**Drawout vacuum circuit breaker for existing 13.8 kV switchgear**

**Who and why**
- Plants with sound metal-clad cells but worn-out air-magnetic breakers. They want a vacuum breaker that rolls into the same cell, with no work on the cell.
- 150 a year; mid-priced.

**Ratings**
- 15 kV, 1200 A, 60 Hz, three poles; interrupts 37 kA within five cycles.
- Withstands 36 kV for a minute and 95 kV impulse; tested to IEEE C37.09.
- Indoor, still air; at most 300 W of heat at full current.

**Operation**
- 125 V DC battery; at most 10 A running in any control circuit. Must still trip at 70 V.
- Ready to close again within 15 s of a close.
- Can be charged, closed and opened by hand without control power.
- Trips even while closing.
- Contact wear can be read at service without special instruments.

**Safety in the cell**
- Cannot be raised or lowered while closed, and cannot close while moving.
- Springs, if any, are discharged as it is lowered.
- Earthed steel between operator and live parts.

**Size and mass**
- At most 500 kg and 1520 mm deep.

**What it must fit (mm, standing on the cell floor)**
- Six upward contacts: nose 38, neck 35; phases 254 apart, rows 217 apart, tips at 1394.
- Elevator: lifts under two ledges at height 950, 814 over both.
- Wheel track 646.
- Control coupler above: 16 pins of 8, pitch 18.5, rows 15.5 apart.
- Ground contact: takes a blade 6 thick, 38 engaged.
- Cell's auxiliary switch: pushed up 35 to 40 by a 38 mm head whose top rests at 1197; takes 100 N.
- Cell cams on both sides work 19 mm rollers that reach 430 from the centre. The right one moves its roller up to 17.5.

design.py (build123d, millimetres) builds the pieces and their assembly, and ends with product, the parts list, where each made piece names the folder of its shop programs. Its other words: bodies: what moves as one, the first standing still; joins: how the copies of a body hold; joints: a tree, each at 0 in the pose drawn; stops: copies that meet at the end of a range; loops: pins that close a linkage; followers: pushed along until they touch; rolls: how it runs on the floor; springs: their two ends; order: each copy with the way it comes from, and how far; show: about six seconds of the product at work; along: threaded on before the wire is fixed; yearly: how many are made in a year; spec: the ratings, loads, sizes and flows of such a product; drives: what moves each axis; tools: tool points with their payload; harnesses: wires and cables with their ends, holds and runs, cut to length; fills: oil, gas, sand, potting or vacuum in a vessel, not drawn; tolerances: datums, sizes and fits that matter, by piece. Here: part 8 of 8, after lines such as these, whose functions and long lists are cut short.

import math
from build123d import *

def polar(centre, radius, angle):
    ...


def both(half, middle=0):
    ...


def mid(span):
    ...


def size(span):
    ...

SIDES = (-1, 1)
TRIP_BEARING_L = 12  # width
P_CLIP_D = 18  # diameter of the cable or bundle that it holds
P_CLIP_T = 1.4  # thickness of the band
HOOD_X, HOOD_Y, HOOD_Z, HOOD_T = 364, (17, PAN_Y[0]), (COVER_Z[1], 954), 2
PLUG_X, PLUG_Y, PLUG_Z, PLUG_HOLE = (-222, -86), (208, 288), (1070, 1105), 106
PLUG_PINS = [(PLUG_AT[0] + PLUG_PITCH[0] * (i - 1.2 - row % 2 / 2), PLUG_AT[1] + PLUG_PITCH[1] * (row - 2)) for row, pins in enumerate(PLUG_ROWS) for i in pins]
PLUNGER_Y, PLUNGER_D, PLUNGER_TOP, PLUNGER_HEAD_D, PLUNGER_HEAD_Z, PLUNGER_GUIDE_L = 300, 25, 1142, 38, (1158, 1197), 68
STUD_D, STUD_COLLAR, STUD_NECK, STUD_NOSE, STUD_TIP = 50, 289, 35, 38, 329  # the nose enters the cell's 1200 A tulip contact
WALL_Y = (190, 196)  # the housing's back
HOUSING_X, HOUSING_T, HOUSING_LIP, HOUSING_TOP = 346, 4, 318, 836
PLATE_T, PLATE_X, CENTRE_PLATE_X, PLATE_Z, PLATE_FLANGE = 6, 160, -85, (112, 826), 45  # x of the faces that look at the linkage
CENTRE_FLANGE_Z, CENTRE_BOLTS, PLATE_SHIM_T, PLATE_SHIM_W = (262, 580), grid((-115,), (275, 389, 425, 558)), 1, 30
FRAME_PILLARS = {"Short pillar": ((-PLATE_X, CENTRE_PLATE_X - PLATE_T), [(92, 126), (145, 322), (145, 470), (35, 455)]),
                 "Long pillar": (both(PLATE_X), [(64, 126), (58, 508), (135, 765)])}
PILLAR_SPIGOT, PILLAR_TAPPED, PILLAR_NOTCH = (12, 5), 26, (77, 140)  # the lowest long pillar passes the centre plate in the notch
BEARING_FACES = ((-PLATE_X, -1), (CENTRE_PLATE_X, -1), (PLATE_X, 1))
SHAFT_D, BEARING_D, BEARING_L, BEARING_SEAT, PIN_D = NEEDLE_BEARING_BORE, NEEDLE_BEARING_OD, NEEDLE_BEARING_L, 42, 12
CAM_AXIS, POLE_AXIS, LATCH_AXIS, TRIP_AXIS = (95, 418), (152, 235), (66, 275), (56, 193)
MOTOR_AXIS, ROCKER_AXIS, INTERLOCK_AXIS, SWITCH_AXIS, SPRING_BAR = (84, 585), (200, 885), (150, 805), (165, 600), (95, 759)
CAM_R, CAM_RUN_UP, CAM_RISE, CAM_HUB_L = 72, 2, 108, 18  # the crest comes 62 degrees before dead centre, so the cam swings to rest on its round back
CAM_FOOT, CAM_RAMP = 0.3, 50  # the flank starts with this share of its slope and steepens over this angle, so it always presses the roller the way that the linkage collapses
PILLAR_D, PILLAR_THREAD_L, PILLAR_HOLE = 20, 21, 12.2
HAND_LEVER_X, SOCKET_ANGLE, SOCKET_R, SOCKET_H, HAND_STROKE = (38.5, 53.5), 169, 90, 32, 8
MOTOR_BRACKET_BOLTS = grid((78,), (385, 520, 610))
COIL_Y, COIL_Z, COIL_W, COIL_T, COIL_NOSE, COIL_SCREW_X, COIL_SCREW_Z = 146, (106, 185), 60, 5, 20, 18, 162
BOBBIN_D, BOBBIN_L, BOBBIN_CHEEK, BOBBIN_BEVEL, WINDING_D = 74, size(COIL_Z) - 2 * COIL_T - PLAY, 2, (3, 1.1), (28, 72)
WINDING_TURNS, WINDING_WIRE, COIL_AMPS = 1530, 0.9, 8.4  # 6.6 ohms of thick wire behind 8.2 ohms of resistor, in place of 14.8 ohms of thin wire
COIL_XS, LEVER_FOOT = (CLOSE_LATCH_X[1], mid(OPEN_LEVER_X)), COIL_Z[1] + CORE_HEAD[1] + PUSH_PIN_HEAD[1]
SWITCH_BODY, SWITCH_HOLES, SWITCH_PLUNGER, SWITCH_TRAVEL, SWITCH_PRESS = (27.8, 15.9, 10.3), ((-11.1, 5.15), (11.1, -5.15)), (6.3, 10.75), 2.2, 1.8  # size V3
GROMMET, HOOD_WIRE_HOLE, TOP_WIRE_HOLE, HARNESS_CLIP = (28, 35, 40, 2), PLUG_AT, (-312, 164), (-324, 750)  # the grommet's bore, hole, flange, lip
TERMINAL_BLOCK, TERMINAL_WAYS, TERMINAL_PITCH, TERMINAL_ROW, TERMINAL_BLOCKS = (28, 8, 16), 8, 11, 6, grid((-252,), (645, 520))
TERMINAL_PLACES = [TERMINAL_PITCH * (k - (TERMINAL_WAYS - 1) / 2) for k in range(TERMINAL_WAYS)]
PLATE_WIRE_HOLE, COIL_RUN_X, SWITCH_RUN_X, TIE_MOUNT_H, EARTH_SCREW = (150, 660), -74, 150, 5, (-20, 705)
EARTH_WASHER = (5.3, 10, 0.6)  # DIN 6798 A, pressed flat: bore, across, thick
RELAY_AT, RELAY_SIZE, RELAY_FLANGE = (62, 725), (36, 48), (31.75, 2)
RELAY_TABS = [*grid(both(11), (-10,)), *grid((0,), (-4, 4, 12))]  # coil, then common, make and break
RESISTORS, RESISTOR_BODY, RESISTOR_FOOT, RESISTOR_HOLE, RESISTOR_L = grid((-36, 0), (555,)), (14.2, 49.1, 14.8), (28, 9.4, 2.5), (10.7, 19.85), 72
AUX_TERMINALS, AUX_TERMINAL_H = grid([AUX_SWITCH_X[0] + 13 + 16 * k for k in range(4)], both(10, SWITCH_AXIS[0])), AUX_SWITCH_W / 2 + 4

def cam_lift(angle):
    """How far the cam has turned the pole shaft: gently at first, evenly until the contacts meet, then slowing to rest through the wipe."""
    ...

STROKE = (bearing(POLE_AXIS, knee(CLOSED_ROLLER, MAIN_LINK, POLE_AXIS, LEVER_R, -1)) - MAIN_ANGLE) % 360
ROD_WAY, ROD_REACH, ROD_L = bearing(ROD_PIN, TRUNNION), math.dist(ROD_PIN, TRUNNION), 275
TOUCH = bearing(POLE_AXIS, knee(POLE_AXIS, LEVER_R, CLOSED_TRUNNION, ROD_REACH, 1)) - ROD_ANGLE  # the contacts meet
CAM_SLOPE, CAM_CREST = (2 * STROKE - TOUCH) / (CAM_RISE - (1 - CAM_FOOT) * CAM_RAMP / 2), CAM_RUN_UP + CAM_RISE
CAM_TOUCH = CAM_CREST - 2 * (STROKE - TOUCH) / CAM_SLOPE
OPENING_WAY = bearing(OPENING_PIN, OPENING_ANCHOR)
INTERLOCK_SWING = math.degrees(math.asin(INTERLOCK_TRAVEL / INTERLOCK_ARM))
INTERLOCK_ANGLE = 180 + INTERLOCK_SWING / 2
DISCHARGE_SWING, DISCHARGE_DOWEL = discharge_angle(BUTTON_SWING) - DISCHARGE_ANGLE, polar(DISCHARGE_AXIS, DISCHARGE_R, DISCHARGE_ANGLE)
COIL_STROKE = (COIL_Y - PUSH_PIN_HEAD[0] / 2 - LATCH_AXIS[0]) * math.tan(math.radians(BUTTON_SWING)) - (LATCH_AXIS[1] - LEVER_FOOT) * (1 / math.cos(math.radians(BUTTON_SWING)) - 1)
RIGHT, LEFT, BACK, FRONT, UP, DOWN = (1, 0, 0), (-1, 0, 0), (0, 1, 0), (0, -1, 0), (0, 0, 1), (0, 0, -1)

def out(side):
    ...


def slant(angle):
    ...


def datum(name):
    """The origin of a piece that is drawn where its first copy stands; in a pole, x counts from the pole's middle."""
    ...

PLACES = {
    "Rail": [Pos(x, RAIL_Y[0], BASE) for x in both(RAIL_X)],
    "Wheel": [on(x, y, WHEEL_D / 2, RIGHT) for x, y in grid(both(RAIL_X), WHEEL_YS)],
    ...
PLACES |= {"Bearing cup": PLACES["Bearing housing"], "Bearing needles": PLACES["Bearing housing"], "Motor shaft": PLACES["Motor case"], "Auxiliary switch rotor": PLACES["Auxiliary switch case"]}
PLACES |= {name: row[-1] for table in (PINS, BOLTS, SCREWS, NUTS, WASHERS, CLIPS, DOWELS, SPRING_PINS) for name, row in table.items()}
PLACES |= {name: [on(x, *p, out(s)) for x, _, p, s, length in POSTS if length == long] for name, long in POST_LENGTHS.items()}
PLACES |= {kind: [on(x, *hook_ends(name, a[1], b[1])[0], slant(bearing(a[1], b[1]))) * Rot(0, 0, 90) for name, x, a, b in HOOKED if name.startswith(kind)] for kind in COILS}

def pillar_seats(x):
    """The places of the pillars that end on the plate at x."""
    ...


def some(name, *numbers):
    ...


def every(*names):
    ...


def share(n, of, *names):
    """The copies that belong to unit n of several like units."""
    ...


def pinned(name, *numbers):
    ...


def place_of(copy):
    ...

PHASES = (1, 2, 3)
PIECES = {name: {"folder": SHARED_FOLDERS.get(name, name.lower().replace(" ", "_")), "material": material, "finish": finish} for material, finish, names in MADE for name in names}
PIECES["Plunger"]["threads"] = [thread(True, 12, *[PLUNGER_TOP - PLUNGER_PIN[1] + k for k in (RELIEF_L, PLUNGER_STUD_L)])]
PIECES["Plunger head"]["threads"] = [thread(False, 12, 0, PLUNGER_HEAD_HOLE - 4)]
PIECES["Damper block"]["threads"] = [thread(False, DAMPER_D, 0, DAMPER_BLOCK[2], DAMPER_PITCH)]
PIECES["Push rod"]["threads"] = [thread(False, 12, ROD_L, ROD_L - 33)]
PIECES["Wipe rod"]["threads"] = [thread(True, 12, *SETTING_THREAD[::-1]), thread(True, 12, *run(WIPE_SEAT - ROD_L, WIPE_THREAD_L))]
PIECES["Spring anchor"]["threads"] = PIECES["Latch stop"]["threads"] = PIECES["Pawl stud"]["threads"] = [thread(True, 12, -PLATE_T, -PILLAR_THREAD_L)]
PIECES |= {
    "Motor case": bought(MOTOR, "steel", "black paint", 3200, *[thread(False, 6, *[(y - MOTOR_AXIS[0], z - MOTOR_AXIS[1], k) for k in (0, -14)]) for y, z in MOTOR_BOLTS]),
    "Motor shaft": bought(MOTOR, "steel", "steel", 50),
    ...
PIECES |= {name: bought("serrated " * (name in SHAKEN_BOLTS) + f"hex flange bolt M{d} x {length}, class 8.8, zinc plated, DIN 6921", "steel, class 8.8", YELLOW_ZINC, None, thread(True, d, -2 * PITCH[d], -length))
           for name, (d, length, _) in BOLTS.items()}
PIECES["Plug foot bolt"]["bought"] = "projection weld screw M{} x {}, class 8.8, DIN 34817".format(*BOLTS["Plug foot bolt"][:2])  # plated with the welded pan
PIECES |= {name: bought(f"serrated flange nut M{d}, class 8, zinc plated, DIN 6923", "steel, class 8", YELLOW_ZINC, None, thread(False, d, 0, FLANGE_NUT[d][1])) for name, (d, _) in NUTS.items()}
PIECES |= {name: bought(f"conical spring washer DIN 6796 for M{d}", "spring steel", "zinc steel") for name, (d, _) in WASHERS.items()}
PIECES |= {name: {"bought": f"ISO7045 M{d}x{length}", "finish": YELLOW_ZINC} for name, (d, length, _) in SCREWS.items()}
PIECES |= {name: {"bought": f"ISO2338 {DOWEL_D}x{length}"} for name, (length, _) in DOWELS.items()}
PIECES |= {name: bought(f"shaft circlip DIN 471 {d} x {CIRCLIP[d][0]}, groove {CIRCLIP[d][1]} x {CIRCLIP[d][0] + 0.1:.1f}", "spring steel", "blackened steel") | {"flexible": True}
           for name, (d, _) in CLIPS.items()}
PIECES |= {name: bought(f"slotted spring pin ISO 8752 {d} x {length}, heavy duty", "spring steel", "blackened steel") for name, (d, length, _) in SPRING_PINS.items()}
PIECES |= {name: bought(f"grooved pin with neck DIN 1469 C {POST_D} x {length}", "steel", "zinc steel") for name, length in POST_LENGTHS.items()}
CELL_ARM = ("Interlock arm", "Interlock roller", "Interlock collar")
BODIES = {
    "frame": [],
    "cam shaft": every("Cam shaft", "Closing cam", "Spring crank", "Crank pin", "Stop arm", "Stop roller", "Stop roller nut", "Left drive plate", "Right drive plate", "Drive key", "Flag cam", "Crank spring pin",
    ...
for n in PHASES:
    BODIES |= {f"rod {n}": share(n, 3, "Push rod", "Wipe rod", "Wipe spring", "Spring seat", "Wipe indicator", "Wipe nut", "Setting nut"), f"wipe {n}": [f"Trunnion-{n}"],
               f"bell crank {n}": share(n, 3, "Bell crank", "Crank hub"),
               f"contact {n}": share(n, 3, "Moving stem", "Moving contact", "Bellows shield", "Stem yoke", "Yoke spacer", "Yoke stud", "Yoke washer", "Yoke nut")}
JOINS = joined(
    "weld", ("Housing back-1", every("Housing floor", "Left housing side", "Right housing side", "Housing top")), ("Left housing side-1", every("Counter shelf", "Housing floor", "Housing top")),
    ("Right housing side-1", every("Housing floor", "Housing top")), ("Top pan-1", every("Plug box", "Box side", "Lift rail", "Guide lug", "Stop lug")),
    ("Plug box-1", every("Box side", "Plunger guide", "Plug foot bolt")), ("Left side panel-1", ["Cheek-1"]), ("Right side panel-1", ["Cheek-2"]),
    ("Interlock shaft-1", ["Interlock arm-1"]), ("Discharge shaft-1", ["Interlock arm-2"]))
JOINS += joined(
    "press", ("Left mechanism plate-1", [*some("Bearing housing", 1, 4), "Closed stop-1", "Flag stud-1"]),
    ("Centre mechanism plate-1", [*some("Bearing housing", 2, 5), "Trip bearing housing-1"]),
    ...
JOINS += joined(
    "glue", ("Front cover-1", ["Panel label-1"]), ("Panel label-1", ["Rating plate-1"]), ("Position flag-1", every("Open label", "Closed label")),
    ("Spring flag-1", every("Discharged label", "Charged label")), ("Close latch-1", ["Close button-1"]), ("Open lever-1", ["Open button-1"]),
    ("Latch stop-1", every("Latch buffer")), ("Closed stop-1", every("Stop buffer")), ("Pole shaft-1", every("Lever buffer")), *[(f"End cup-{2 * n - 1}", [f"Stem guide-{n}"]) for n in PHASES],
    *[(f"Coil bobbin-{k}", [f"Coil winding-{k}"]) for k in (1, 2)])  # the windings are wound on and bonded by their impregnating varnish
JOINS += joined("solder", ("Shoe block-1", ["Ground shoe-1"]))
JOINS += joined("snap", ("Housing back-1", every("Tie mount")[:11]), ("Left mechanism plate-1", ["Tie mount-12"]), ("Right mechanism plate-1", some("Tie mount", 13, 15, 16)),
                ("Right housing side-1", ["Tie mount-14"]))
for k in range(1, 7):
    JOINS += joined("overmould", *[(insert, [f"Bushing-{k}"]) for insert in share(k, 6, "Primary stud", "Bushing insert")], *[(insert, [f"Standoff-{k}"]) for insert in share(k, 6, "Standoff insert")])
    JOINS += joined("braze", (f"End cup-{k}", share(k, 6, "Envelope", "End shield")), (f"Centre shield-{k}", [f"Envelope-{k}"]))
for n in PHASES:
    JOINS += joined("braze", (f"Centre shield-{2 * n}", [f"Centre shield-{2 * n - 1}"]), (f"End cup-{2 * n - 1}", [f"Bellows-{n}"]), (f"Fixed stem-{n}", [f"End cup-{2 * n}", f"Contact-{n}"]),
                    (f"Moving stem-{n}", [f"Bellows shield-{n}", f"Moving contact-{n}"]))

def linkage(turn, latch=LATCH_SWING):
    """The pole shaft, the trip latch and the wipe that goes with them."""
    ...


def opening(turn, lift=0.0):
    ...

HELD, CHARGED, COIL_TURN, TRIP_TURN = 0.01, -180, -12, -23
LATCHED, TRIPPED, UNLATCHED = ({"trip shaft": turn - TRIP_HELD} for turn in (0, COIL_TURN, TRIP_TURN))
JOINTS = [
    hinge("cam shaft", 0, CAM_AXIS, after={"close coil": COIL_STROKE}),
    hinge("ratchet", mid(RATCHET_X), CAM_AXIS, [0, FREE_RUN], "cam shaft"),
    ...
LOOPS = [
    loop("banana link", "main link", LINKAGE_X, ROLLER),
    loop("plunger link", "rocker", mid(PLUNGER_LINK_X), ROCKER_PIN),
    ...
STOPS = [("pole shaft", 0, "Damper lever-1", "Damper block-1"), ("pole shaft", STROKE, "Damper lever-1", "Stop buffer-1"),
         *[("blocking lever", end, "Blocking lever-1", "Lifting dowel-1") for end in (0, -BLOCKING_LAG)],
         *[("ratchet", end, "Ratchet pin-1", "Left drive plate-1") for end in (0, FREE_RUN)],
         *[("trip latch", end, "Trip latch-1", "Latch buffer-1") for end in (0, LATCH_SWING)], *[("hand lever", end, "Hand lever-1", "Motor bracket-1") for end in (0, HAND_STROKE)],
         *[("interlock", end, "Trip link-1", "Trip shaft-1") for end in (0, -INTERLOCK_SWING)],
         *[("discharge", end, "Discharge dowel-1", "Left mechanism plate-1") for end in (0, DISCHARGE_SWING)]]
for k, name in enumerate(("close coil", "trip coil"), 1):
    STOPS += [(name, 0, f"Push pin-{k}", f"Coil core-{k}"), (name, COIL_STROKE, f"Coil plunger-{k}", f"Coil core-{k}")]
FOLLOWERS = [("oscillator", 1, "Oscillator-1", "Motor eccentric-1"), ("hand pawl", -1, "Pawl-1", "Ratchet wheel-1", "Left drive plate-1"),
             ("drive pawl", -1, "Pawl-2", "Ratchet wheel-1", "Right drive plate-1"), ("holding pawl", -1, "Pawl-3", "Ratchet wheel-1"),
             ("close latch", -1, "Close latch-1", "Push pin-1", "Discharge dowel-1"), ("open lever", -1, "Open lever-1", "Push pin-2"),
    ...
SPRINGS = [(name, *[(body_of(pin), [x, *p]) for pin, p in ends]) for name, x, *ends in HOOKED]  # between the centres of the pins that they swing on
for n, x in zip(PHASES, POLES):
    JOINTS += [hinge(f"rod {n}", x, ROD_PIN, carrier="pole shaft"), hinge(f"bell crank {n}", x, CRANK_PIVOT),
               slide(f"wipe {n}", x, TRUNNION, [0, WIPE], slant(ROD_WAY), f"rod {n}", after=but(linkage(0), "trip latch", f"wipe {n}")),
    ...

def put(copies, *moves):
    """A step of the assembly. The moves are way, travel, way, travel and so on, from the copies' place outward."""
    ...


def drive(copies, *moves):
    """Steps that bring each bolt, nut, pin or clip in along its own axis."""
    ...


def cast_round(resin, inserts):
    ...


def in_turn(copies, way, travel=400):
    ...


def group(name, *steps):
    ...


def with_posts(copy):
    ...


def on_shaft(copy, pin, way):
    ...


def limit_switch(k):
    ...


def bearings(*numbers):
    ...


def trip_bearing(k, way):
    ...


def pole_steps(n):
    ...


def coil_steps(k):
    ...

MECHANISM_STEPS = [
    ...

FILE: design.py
    group("linkage", *with_posts("Trip latch-1"), put("Link spacer-1", LEFT), *in_turn(["Banana link-1", "Link pin-5", "Roller pin-1"], LEFT, 100),
          *in_turn(["Main link-1", "@main roller", *some("Link spacer", 3, 4, 5), "Main link-2", "Link spacer-2"], RIGHT, 100),
          put("Main lever-1", LEFT), put("Main lever-2", RIGHT), *drive(pinned("Link pin", 4)), put("Trip shaft-1", DOWN), *in_turn(["Trip shaft circlip-2", "Trip shim ring-1"], LEFT, 60)),
    group("stop arm", put("Stop arm-1"), *drive(every("Stop roller", "Stop roller nut"))),
    group("opening lever", put("Pole lever-5"), *drive("Spring stud-1")),
    group("check lever", *with_posts("Trip lever-2")),
    group("trip link", *with_posts("Trip link-1"), *drive("Drive dowel-2")),
    *[group(f"spring crank {k}", put(f"Spring crank-{k}"), *drive(share(k, 2, "Crank pin", "Crank bush", "Crank pin circlip"))) for k in (1, 2)],
    group("position flag", put("Position flag-1"), *drive(every("Open label", "Closed label"))),
    group("spring flag", put("Spring flag-1"), *drive(every("Discharged label", "Charged label"))),
    group("damper", put("Damper block-1"), put(every("Damper body", "Damper rod"), UP), put("Damper nut-1", UP, 80), put(every("Damper dowel"), LEFT)),
    group("discharge lever", put("Discharge lever-1"), *drive("Discharge dowel-1")),
    group("left plate", put("Left mechanism plate-1"), *bearings(1, 4), *drive(["Closed stop-1", "Stop buffer-1", "Flag stud-1", "Plate grommet-1", "Tie mount-12"]), put("@damper", RIGHT), *drive(every("Damper bolt")),
          put("Cover bracket-1", RIGHT), *drive(share(1, 2, "Cover bracket bolt"))),
    group("right plate", *with_posts("Right mechanism plate-1"), *bearings(3, 6), *trip_bearing(2, RIGHT),
          *drive(["Spring anchor-1", "Pillar nut-1", "Flag stud-2", "Flag stop-1", "Plate grommet-2", *some("Tie mount", 13, 15, 16)]), put(some("Nut plate", 1, 2), RIGHT), put("Nut plate-4", LEFT),
          *[put(limit_switch(k), LEFT) for k in (1, 2)], *drive(every("Switch screw")[:4] + every("Switch spacer")), put(limit_switch(4), RIGHT), *drive(every("Charged switch screw")),
          put("Cover bracket-2", LEFT), *drive(share(2, 2, "Cover bracket bolt")), put(every("Long pillar"), LEFT), *drive(every("Frame bolt")[11:])),
    group("mechanism", *with_posts("Centre mechanism plate-1"), *bearings(2, 5), *trip_bearing(1, LEFT), *drive(["Latch stop-1", "Pillar nut-2", "Latch buffer-1"]),
          put(every("Short pillar"), LEFT), *drive(every("Frame bolt")[7:11]),
          *in_turn([*every("Cam shaft", "Pole shaft", "Latch shaft", "Stop rod"), "Stop rod circlip-2", "Right latch sleeve-1"], RIGHT),
          *drive(every("Main key"), 20), put("@linkage", RIGHT, 500), *drive([*every("Main set screw"), "Trip shim ring-2", "Trip shaft circlip-3"]),
          *on_shaft("Closing cam-1", "Crank spring pin-4", RIGHT), put("Banana link-2", RIGHT), *drive(["Link pin circlip-5", "Roller pin circlip-1", "Grease nipple-1"]),
          *in_turn([*some("Latch shaft circlip", 2, 3), "@open lever", "Latch shaft circlip-4", "Lever buffer-2"], RIGHT),
          *on_shaft("Trip lever-1", "Arm spring pin-2", RIGHT), *in_turn(["@trip link", "Trip shaft circlip-1"], RIGHT),
          *on_shaft("Pole lever-2", "Lever spring pin-2", RIGHT), *on_shaft("@opening lever", "Lever spring pin-5", RIGHT),
          *in_turn(["Cam shaft circlip-1", "@hand lever", "@motor unit"], RIGHT), put("Drive key-1", UP, 10, RIGHT, 200),
          *in_turn(["Left drive plate-1", "@ratchet", "Right drive plate-1", "@oscillator", "Cam shaft circlip-2", "@spring flag"], RIGHT), *on_shaft("Flag cam-1", "Flag cam spring pin-1", RIGHT),
          *on_shaft("@check lever", "Arm spring pin-3", RIGHT), put("@right plate", RIGHT, 400), *drive("Flag circlip-2", 20),
          *on_shaft("@stop arm", "Crank spring pin-3", LEFT), *in_turn(["@blocking lever", "Blocking spring-1", "Middle latch sleeve-1", "@close latch", "Left latch sleeve-1", "Lever buffer-1"], LEFT),
          *on_shaft("@damper lever", "Lever spring pin-7", LEFT), *in_turn(["Inner thrust ring-1", "@left plate"], LEFT), *drive(share(1, 2, "Frame bolt")),
          *in_turn(["Latch shaft circlip-1", "Stop rod circlip-1", "@position flag", "Flag circlip-1", "Outer thrust ring-1"], LEFT),
          *on_shaft("Pole lever-4", "Lever spring pin-4", LEFT), *drive("Flag pin-1", 120), put("Flag pin circlip-1", RIGHT, 5, DOWN, 200),
          *on_shaft("Pole lever-1", "Lever spring pin-1", LEFT), *on_shaft("@spring crank 1", "Crank spring pin-1", LEFT), *on_shaft("@spring crank 2", "Crank spring pin-2", RIGHT),

          *on_shaft("Pole lever-3", "Lever spring pin-3", RIGHT), *on_shaft("Pole lever-6", "Lever spring pin-6", RIGHT),
          put("Spring bar-1", UP, 100), *drive(every("Jack nut", "Jack screw"), 150), put("Interlock lever-1", RIGHT), *drive(pinned("Arm pin", 4)),
          put("@eye bolt", slant(OPENING_WAY + 180), 90, FRONT, 100), *drive("Eye bolt nut-2", 80), *drive(every("Opening spring", "Latch spring"), 400),
          *in_turn(every("Closing spring", "Reset spring", "Trip spring"), FRONT, 200),
          put([f"@rod {n}" for n in PHASES], BACK), *drive(pinned("Link pin", 1, 2), 42, BACK, 400), *drive("Link pin-3", 42, FRONT, 400), *drive("Link pin circlip-3", 42, BACK, 400)),
]

PAST_RISERS = (RIGHT, 63, UP, 18, BACK, 500)
ORDER = [
    *[step for n in PHASES for step in pole_steps(n)], *MECHANISM_STEPS, *coil_steps(1), *coil_steps(2),
    *[group(name.lower(), put(f"{name} shaft-1"), *in_turn(share(k, 2, *CELL_ARM[:2]), out(s), 60), put(f"Interlock collar-{k}", out(-s), 560))
      for k, name, s in ((1, "Interlock", 1), (2, "Discharge", -1))],
    group("plunger link", put("Plunger link-1"), *drive(some("Drive dowel", 3, 4))),
    group("element", put("Housing floor-1"), put("Housing back-1", UP), *in_turn(every("Left housing side", "Right housing side"), FRONT, 250), put("Housing top-1", UP), put("Counter shelf-1", RIGHT),
          put("Foot angle-1", BACK), put(some("Angle clip", 1, 2, 3, 4), BACK), *drive(every("Foot bolt", "Clip bolt")),
          put(every("Phase barrier"), BACK, 200), *drive(every("Phase barrier bolt", "Phase barrier nut")),
          put([f"@pole {n}" for n in PHASES], BACK, 800), *drive(every("Standoff bolt"), 250),
          *drive(every("Housing grommet", "Terminal block", "Terminal block screw", "Anti pump relay", "Relay screw", "Coil resistor", "Resistor screw", "Earth lock washer", "Earth screw")),
          *drive(every("Tie mount")[:11] + ["Tie mount-14"]),
          put(every("Auxiliary switch case", "Auxiliary switch rotor"), FRONT, 250), *drive(every("Auxiliary switch bolt")),
          put(limit_switch(3), LEFT), put("Nut plate-3", RIGHT), *drive(share(3, 3, "Switch screw")),
          put(["@coil 1", "@coil 2"], UP, 10, FRONT, 250), *drive(every("Coil screw")),
          put("Plate shim-1", FRONT, 250), put("@mechanism", slant(ROD_WAY + 180), 650), *drive(every("Plate bolt")[:4], 22, LEFT, 95, FRONT, 200), *drive(every("Plate bolt")[4:8], 22, RIGHT, 95, FRONT, 200),
          *[put(bolt, FRONT, 18, UP, 660 - z, FRONT, 200) for bolt, (_, z) in zip(every("Plate bolt")[8:12], CENTRE_BOLTS)],
          *[put(bolt, FRONT, 18, RIGHT, 34, UP, 700 - z, FRONT, 200) for bolt, (_, z) in zip(every("Plate bolt")[12:], MOTOR_BRACKET_BOLTS)],
          *drive(every("Wipe spring", "Spring seat", "Wipe indicator", "Wipe nut"), 500),
          put(every("Counter case", "Counter stem"), FRONT), *drive(every("Counter screw"), 20),
          put(every("Left rocker bracket", "Right rocker bracket", "Top barrier"), UP), *drive(every("Rocker bolt", "Top barrier bolt")), *drive(every("Rocker nut"), 25), put("Rocker shaft-1", RIGHT, 400),
          *on_shaft("Rocker arm-1", "Lever spring pin-8", LEFT), *on_shaft("Rocker arm-2", "Lever spring pin-9", RIGHT),
          put("@plunger link", RIGHT, 10, UP, 700), *drive(some("Arm pin", 1, 2), 26), *drive(some("Arm pin circlip", 1, 2), 20)),
    *[group(f"bushing {k}", *cast_round(f"Bushing-{k}", share(k, 6, "Primary stud", "Bushing insert"))) for k in range(1, 7)],
    group("deck", put("Deck-1"), put([f"@bushing {k}" for k in range(1, 7)], UP, 300), *drive(every("Bushing bolt"))),
    group("pan", put("Top pan-1"), put("Plug box-1", FRONT), put("Plunger guide-1", DOWN, 100), put(["Box side-1", "Lift rail-1", "Guide lug-1"], LEFT),
          put(["Box side-2", "Lift rail-2", "Guide lug-2", "Stop lug-1"], RIGHT), *drive(every("Plug foot bolt"), 100)),
    group("code plate", put("Code plate-1"), *drive("Code pin-1")),
    group("ground shoe", put("Shoe block-1"), put("Ground shoe-1", RIGHT)),
    group("left side", put("Left side panel-1"), put("Cheek-1", FRONT), *drive(share(1, 2, "Skirt nut"))),
    group("right side", put("Right side panel-1"), put("Cheek-2", FRONT), *drive(share(2, 2, "Skirt nut")),
          put("@ground shoe", RIGHT), *drive(["Shoe bolt-1", "Shoe block bolt-1", *some("Shoe nut", 1, 2)])),
    group("hood", put("Hood-1"), put(every("Name plate", "Uprate plate"), FRONT), *drive(every("Plate rivet", "Hood grommet"))),
    group("plug", put("Plug block-1"), *drive(every("Plug pin")), put("Plug angle-1", LEFT), put("Plug angle-2", RIGHT), *drive(every("Plug bolt"))),
    group("cover", put("Front cover-1"), *in_turn(every("Panel label", "Rating plate"), FRONT, 60)),
    *[group(f"rail {k}", put(f"Rail-{k}"), put(share(k, 2, "Wheel"), DOWN, 100), *drive(share(k, 2, "Axle", "Axle circlip"), 80),
            *[step for washer in share(k, 2, "Tail washer") for step in drive(washer)], *drive(pinned("Tail pin", k), 100)) for k in (1, 2)],
    put(every("Cross member")), put(["@rail 1", "@rail 2"], DOWN), *drive(every("Rail bolt", "Rail nut"), 120), put("Floor screen-1", DOWN, 120), *drive(every("Screen bolt", "Screen nut"), 120),
    *in_turn(every("Counterweight"), UP, 200), *drive(every("Counterweight bolt")), *drive(every("Counterweight nut"), 12, BACK, 60),
    put("@element", UP, 200), *drive(some("Element bolt", 1, 2), 25, RIGHT, 25, FRONT, 200), *drive(some("Element bolt", 5, 6), 25, LEFT, 25, FRONT, 200),
    *drive(some("Element bolt", 3, 4, 7, 8) + every("Element nut")),
    put("@left side", LEFT), put("@right side", RIGHT), *drive(every("Side bolt", "Side nut", "Code spacer")), put("@code plate", LEFT), *drive(every("Code bolt")),
    put("Ground bar-1", LEFT, 6, UP, 1000), *drive(["Shoe block bolt-2", "Shoe nut-3", "Ground bolt-1"]),
    *[put(share(k, 2, "Barrier spacer", "Cheek spacer"), way, 30) for k, way in ((1, RIGHT), (2, LEFT))], put(every("Side barrier"), UP, 1000), *drive(every("Barrier screw"), 35),
    put("Lock finger-1", FRONT, 80, LEFT, 30, FRONT, 200), put("@interlock", RIGHT, 600), put("Arm spring pin-1", slant(INTERLOCK_ANGLE + 90), 100, FRONT, 200),
    *drive(["Interlock shaft circlip-1", "Arm spring pin-6"], 40), *drive("Switch finger-1", 30, FRONT, 60, LEFT, 60, FRONT, 200),
    put("@discharge lever", LEFT, 55, FRONT, 200), put("@discharge", LEFT, 260), *drive("Arm spring pin-5", 200), *drive("Discharge shaft circlip-1", 12),
    put(some("Angle clip", 5, 6), UP, 200), *drive(every("Cheek screw", "Cheek nut")),
    put("@pan", UP, 200), *drive(every("Button screw")), put("@deck", UP, 300), *drive(every("Deck bolt")),
    *drive(every("Tang bolt"), 60, *PAST_RISERS), put(some("Clamp plate", 1, 2, 3, 4), BACK, 30, *PAST_RISERS), put(some("Clamp plate", 5, 6), BACK, 30, LEFT, *PAST_RISERS[1:]),
    *drive(every("Tang washer", "Tang nut"), 25, *PAST_RISERS),
    put("Rear plate-1", BACK), *drive(every("Rear plate screw")),
    put("Plunger-1", UP, 250), *drive(pinned("Arm pin", 3), 50, UP, 50, FRONT, 350), *drive(every("Plunger nut", "Plunger head")),
    put("@hood", FRONT, 400), *drive(every("Hood screw", "Box screw")),
    *drive(every("Harness clip", "Harness clip screw"), 40, RIGHT, 30, FRONT, 200),
    put(every("Plug shim"), UP), put("@plug", UP), *drive(every("Plug nut")), put("Handle-1", FRONT), *drive(every("Handle screw")),
    put("@cover", FRONT), *drive(every("Cover bolt")),
]


def closing(angle):
    """The cam shaft has run this far ahead of the standing ratchet wheel."""
    return {"cam shaft": CHARGED - angle, "ratchet": angle} | linkage(cam_lift(min(angle, CAM_CREST)))


WIPING = [TOUCH + (STROKE - TOUCH) * k / 2 for k in range(3)]
SHOW = [
    ({"cam shaft": CHARGED, "motor": 1440} | opening(0), 1.6),
    (linkage(0), 0.3),  # the trip latch resets
    (LATCHED | linkage(0), 0.1),
    ({"close coil": COIL_STROKE} | linkage(0), 0.2),
    (closing(CAM_RUN_UP), 0.1),
    *[(closing(CAM_RUN_UP + CAM_RAMP * k / 5), 0.05) for k in range(1, 6)],
    (closing(CAM_TOUCH), 0.2),  # the contacts meet
    *[(closing(CAM_TOUCH + (CAM_CREST - CAM_TOUCH) * k / 6), 0.05) for k in range(1, 7)],  # wipe
    (closing(180), 0.4),
    ({"close coil": 0} | linkage(STROKE), 0.2),  # the close latch falls back, and the blocking pin drops behind it
    ({"trip coil": COIL_STROKE} | TRIPPED | linkage(STROKE), 0.3),
    *[(opening(turn, 0.6), 0.05) for turn in WIPING[-2::-1]],
    *[(opening(turn, lift), 0.12) for turn, lift in ((25, 1), (18, 1), (10, 1), (0, 0))],
    ({"trip coil": 0, "trip shaft": 0} | opening(0), 0.2),
    ({"ratchet": 0, "motor": 2160} | opening(0), 0.6),  # the wheel catches up with the drive plates
    ({"interlock": -INTERLOCK_SWING, "discharge": DISCHARGE_SWING, "hand lever": HAND_STROKE} | UNLATCHED | opening(0), 0.4),
    ({"interlock": 0, "discharge": 0, "hand lever": 0, "trip shaft": 0, "roll": 200} | opening(0), 1),
]

# Supplies
# Primary: 15 kV, 1200 A, 60 Hz, from the cell's tulips through the six studs; the ground shoe earths the frame, and through the ground bar the housing.
# Control: 125 V DC from the station battery through the plug; fuses and control switch are in the cell.
#   pins 1, 2: charging motor, 4 A for 12 s, through the position and cutoff switches
#   pins 3, 4: close coil, 8.4 A for 50 ms, through the anti-pump relay, the springs-charged switch, a b contact and the latch check switch
#   pins 5, 6: trip coil, 8.4 A for 40 ms, through an a contact
#   each coil returns through its resistor
#   pins 7, 8: the cell's lamps, fed there from the trip fuse; the open lamp returns through a b contact, the closed lamp through an a contact and the trip coil, which it watches
#   pins 9, 10: charged lamp and latch check; pins 11 to 16: spare auxiliary contacts
NETS = [("MOTOR+", 4), ("MOTOR-", 4), ("CLOSE+", COIL_AMPS), ("CLOSE-", COIL_AMPS), ("TRIP+", COIL_AMPS), ("TRIP-", COIL_AMPS), ("OPEN LAMP", 0.1), ("CLOSED LAMP", 0.1), ("CHARGED LAMP", 0.1), ("LATCH CHECK", 0.1),
        *[(f"AUX{k}", 5) for k in range(1, 7)]]
CUP_Z, TERMINAL_Y, WIRE = PLUG_Z[0] - 3, WALL_Y[0] - TERMINAL_BLOCK[1] - 2.5, "AWG14 600 V"


def end(copy, by, way, *pins):
    """Terminals are crimped on once their wires are threaded through."""
    middle = [sum(k) / len(pins) for k in zip(*pins)]
    return {"on": copy, "by": by, "at": middle, "out": way, "fitted_in_place": by != "solder", "pins": {str(k): list(p) for k, p in enumerate(pins, 1)}}


def terminal_ends(side):
    return {f"tb{k}": end(f"Terminal block-{k}", "ring M4", out(side), *[(x + side * TERMINAL_ROW, TERMINAL_Y, z - along) for along in TERMINAL_PLACES]) | {"row": FRONT}
            for k, (x, z) in enumerate(TERMINAL_BLOCKS, 1)}


def switch_ends(name, k):
    """Pin 1 is the break contact and pin 2 the make contact."""
    switch, (long, high, thick) = Plane(place_of(f"Limit switch body-{k}")), SWITCH_BODY
    pins = [tuple(switch.from_local_coords((u, v, thick / 2))) for u, v in ((long / 2 + 1, 4.5), (long / 2 + 1, -1.5), (-9, -high / 2 - 1))]
    return {name: end(f"Limit switch body-{k}", "spade 4.8", tuple(switch.x_dir), *pins[:2]),
            name + "_common": end(f"Limit switch body-{k}", "spade 4.8", tuple(-switch.y_dir), pins[2])}


def tied(*via):
    return {"via": list(via), "cover": "ties"}


PLUG_HARNESS = {
    "name": "Plug", "after": "Harness clip-1",
    "ends": {"plug": end("Plug block-1", "solder", DOWN, *[(*p, CUP_Z) for p in PLUG_PINS])} | terminal_ends(-1),
    "holds": {"clip": {"by": "Harness clip-1", "at": [HARNESS_CLIP[0], WALL_Y[0] - P_CLIP_D / 2 - P_CLIP_T, HARNESS_CLIP[1]], "along": DOWN}},
    "runs": [tied("plug", 435, [*HOOD_WIRE_HOLE, HOOD_Z[1]], [-230, 206, 895], [*TOP_WIRE_HOLE, HOUSING_TOP], "clip"), ["clip", 135, "tb1"], tied("clip", 275, "tb2")],
    "wires": [[net, f"plug.{k + 1}", f"tb{k // TERMINAL_WAYS + 1}.{k % TERMINAL_WAYS + 1}", WIRE + (" black" if k < TERMINAL_WAYS else " blue"), amps] for k, (net, amps) in enumerate(NETS)],
}
# Auxiliary contacts, each from its top to its bottom terminal: 1 b, close; 2 a, trip; 3 a, anti-pump; 4 b and 5 a, lamps; 6 to 8 spare
CONTROL_WIRES = [
    ("MOTOR+", "tb1.1", "position_common.1", 4), ("MOTOR READY", "position.2", "cutoff_common.1", 4),
    ("MOTOR RUN", "cutoff.1", "motor.1", 4), ("MOTOR-", "motor.2", "tb1.2", 4), ("PE", "motor.3", "earth.1", 0), ("CHARGED LAMP", "cutoff.2", "tb2.1", 0.1),
    ("CLOSE+", "tb1.3", "relay.3", COIL_AMPS), ("CLOSE READY", "relay.5", "charged_common.1", COIL_AMPS), ("CLOSE CHARGED", "charged.2", "aux_top.1", COIL_AMPS),
    ("CLOSE OPEN", "aux_bottom.1", "check_common.1", COIL_AMPS), ("CLOSE COIL", "check.2", "close.1", COIL_AMPS),
    ("CLOSE RETURN", "close.2", "r1_bottom.1", COIL_AMPS), ("CLOSE-", "r1_top.1", "tb1.4", COIL_AMPS),
    ("LATCH CHECK", "check.1", "tb2.2", 0.1),
    ("CLOSE+", "tb1.3", "aux_top.3", 0.1), ("ANTI PUMP", "aux_bottom.3", "relay.1", 0.1), ("ANTI PUMP", "aux_bottom.3", "relay.4", 0.1), ("CLOSE-", "relay.2", "tb1.4", 0.1),
    ("TRIP+", "tb1.5", "aux_top.2", COIL_AMPS), ("TRIP COIL", "aux_bottom.2", "trip.1", COIL_AMPS),
    ("TRIP RETURN", "trip.2", "r2_bottom.1", COIL_AMPS), ("TRIP-", "r2_top.1", "tb1.6", COIL_AMPS),
    ("OPEN LAMP", "tb1.7", "aux_top.4", 0.1), ("TRIP-", "aux_bottom.4", "tb1.6", 0.1), ("CLOSED LAMP", "tb1.8", "aux_bottom.5", 0.1), ("TRIP COIL", "aux_top.5", "aux_bottom.2", 0.1),
    *[(f"AUX{k + 1}", f"tb2.{k + 3}", f"aux_{('top', 'bottom')[k % 2]}.{6 + k // 2}", 5) for k in range(6)],
]
BUNDLE_RADII = (9.1, 9.4, 9.4, 3.4, 4.4, 4.4, 4.4, 4.4, 5.3, 3.8, 3.8, 6, 7.3, 1.8, 3.4, 3.4)  # at each tie mount
CONTROL_HARNESS = {
    "name": "Control", "after": "Counter case-1",
    "ends": terminal_ends(1) | switch_ends("cutoff", 1) | switch_ends("check", 2) | switch_ends("position", 3) | switch_ends("charged", 4) | {
        "motor": end("Motor case-1", "lead", UP, *[(x, MOTOR_AXIS[0], MOTOR_AXIS[1] + 38) for x in (-34, -30, -26)]),
        "earth": end("Earth screw-1", "ring M5", LEFT, (EARTH_SCREW[0], WALL_Y[0] - EARTH_WASHER[2], EARTH_SCREW[1])) | {"row": FRONT},
        "relay": end("Anti pump relay-1", "spade 4.8", FRONT, *[(RELAY_AT[0] + u, WALL_Y[0] - RELAY_SIZE[1] - 1, RELAY_AT[1] + v) for u, v in RELAY_TABS]),
        **{name: end(f"Coil winding-{k}", "lead", out(s), *[(*polar((x, COIL_Y), WINDING_D[1] / 2, 90 - 45 * s), z) for z in both(2, mid(COIL_Z) - 12 * s)])
           for k, name, x, s in zip((1, 2), ("close", "trip"), COIL_XS, (1, -1))},
        **{f"r{k}_{name}": end(f"Coil resistor-{k}", "solder", (0, 0, s), (x, WALL_Y[0] - RESISTOR_BODY[2] / 2, z + s * RESISTOR_L / 2))
           for k, (x, z) in enumerate(RESISTORS, 1) for name, s in zip(("bottom", "top"), SIDES)},
        **{name: end("Auxiliary switch case-1", "screw", (0, 0, s), *[(*p, SWITCH_AXIS[1] + s * AUX_TERMINAL_H) for p in AUX_TERMINALS]) for name, s in zip(("aux_bottom", "aux_top"), SIDES)}},
    "holds": {f"t{k}": {"tie": f"Tie mount-{k}", "at": tuple((mount * Pos(0, 0, TIE_MOUNT_H + half)).position), "along": tuple(mount.y_axis.direction)}
              for k, (mount, half) in enumerate(zip(PLACES["Tie mount"], BUNDLE_RADII), 1)}
    | {name: {"at": [s * (PLATE_X + 22), *PLATE_WIRE_HOLE], "along": RIGHT} for name, s in zip(("left", "right"), SIDES)},
    "runs": [["tb1", 65, "left"], tied("tb2", 115, "t12", 70, "left"), tied("left", 100, "t1", 113, "t2", 82, "t3", 100, "right"), ["right", 90, "aux_top"],
             tied("right", 70, "t13", 140, [215, 160, 535], "aux_bottom"), ["t1", 145, "motor"], ["t1", 110, "earth"], ["t2", 145, [40, 115, 680], "relay"],
             tied("right", 115, "t4"), ["t4", 115, "position"], ["t4", 90, "t14", 100, "position_common"],
             tied("t1", 140, "t5", 108, "t6", 108, "t7", 113, "t8"), ["t8", 105, "close"], ["t8", 80, "trip"], tied("t3", 150, "t9", 133, "t10", 138, "t11"),
             ["t1", 105, "r1_top"], ["t1", 135, "r2_top"], ["t6", 100, "r1_bottom"], ["t6", 125, "r2_bottom"],
             tied("t13", 105, "t15", 100, "t16"), ["t16", 75, "charged"], ["t16", 145, "charged_common"],
             ["t9", 120, "cutoff"], ["t9", 130, "cutoff_common"], ["t11", 137, [152, 180, 212], "check"], ["t11", 145, [148, 135, 275], "check_common"]],
    "wires": [[net, a, b, WIRE + (" green-yellow" if net == "PE" else " grey"), amps] for net, a, b, amps in CONTROL_WIRES],
}


def bearing_seats(plate, x, side):
    """The seats of the bearings and of the pillars are bored in one holding, so that the three plates carry the shafts in line."""
    axes = [Vector(x + side * PLATE_T / 2, *axis) - datum(plate).origin for axis in (CAM_AXIS, POLE_AXIS, *pillar_seats(x))]
    return {"general": "ISO 2768-mK", "features": [{"at": tuple(at), "size": "H7", "position": 0.05} for at in axes]}


def pillar_shoulders(span):
    r = (PILLAR_D + PILLAR_SPIGOT[0]) / 4
    return {"general": "ISO 2768-mK", "datums": [(r, 0, 0)], "features": [{"at": (r, 0, size(span)), "place": 0.05}]}


product = {
    "name": "15 kV vertical-lift drawout vacuum circuit breaker",
    "yearly": 150,
    "pieces": PIECES,
    "bodies": BODIES,
    "joins": JOINS,
    "joints": JOINTS,
    "loops": LOOPS,
    "stops": [{"joint": joint, "at": at, "between": pair} for joint, at, *pair in STOPS],
    "followers": [{"joint": joint, "toward": way, "between": touching} for joint, way, *touching in FOLLOWERS],
    "springs": [{"copy": copy, "from": a, "to": b} for copy, a, b in SPRINGS],
    "drives": [
        {"joint": "motor", "by": every("Motor case", "Motor shaft"), "rated": 7, "peak": 18, "speed": 2280, "brake": False},
        *[{"joint": name, "by": share(k, 2, "Coil frame", "Coil plunger"), "rated": 270, "peak": 370, "speed": 900, "brake": False} for k, name in enumerate(("close coil", "trip coil"), 1)]],  # the coils at 125 V, for a pulse
    "tools": [{"on": "Plunger head-1", "at": [0, PLUNGER_Y, PLUNGER_HEAD_Z[1]], "payload_kg": 10}],  # the cell's auxiliary switch
    "rolls": {"along": FRONT, "wheels": [[f"wheel {k}", f"Wheel-{k}"] for k in range(1, 5)]},
    "fills": [{"in": f"Envelope-{2 * n}", "of": "vacuum", "litres": 1.8} for n in PHASES],
    "harnesses": [PLUG_HARNESS, CONTROL_HARNESS],
    "tolerances": {f"{name} mechanism plate": bearing_seats(f"{name} mechanism plate", *face) for name, face in zip(("Left", "Centre", "Right"), BEARING_FACES)}
    | {name: {"general": "ISO 2768-mK", "features": [{"at": (0, 0, length / 2), "size": [-0.004, 0.008]}]} for name, length in (("Bearing housing", BEARING_L), ("Trip bearing housing", TRIP_BEARING_L))}
    | {name: pillar_shoulders(span) for name, (span, _) in FRAME_PILLARS.items()}
    | {"together": [["Damper block", "Left mechanism plate"]]},  # the dowel holes are reamed through both
    "order": ORDER,
    "show": [{"move": move, "seconds": seconds} for move, seconds in SHOW],
    "spec": {
        "volts": 15000, "amps": 1200, "hz": 60, "ka": 37, "bil_kv": 95, "watts_lost": 260, "cooling": "AN", "ip": "IP00",
        "grams": 430000,
        "loads": [{"joint": "cam shaft", "newton_metres": 130}, {"joint": "pole shaft", "newton_metres": 365},
                  {"on": "Contact-1", "newtons": 3900, "way": UP}, {"on": "Handle-1", "newtons": 400, "way": FRONT}],
        "mates": [[stud, f"fixed contact {STUD_NOSE}"] for stud in every("Primary stud")] + [["Plug block-1", "secondary coupler, 16 ways"], ["Ground shoe-1", "ground blade 6"]],
        "swap": {"pull": DOWN, "grip": "Handle-1", "release": "interlock", "live": False, "tools": True},
    },
}
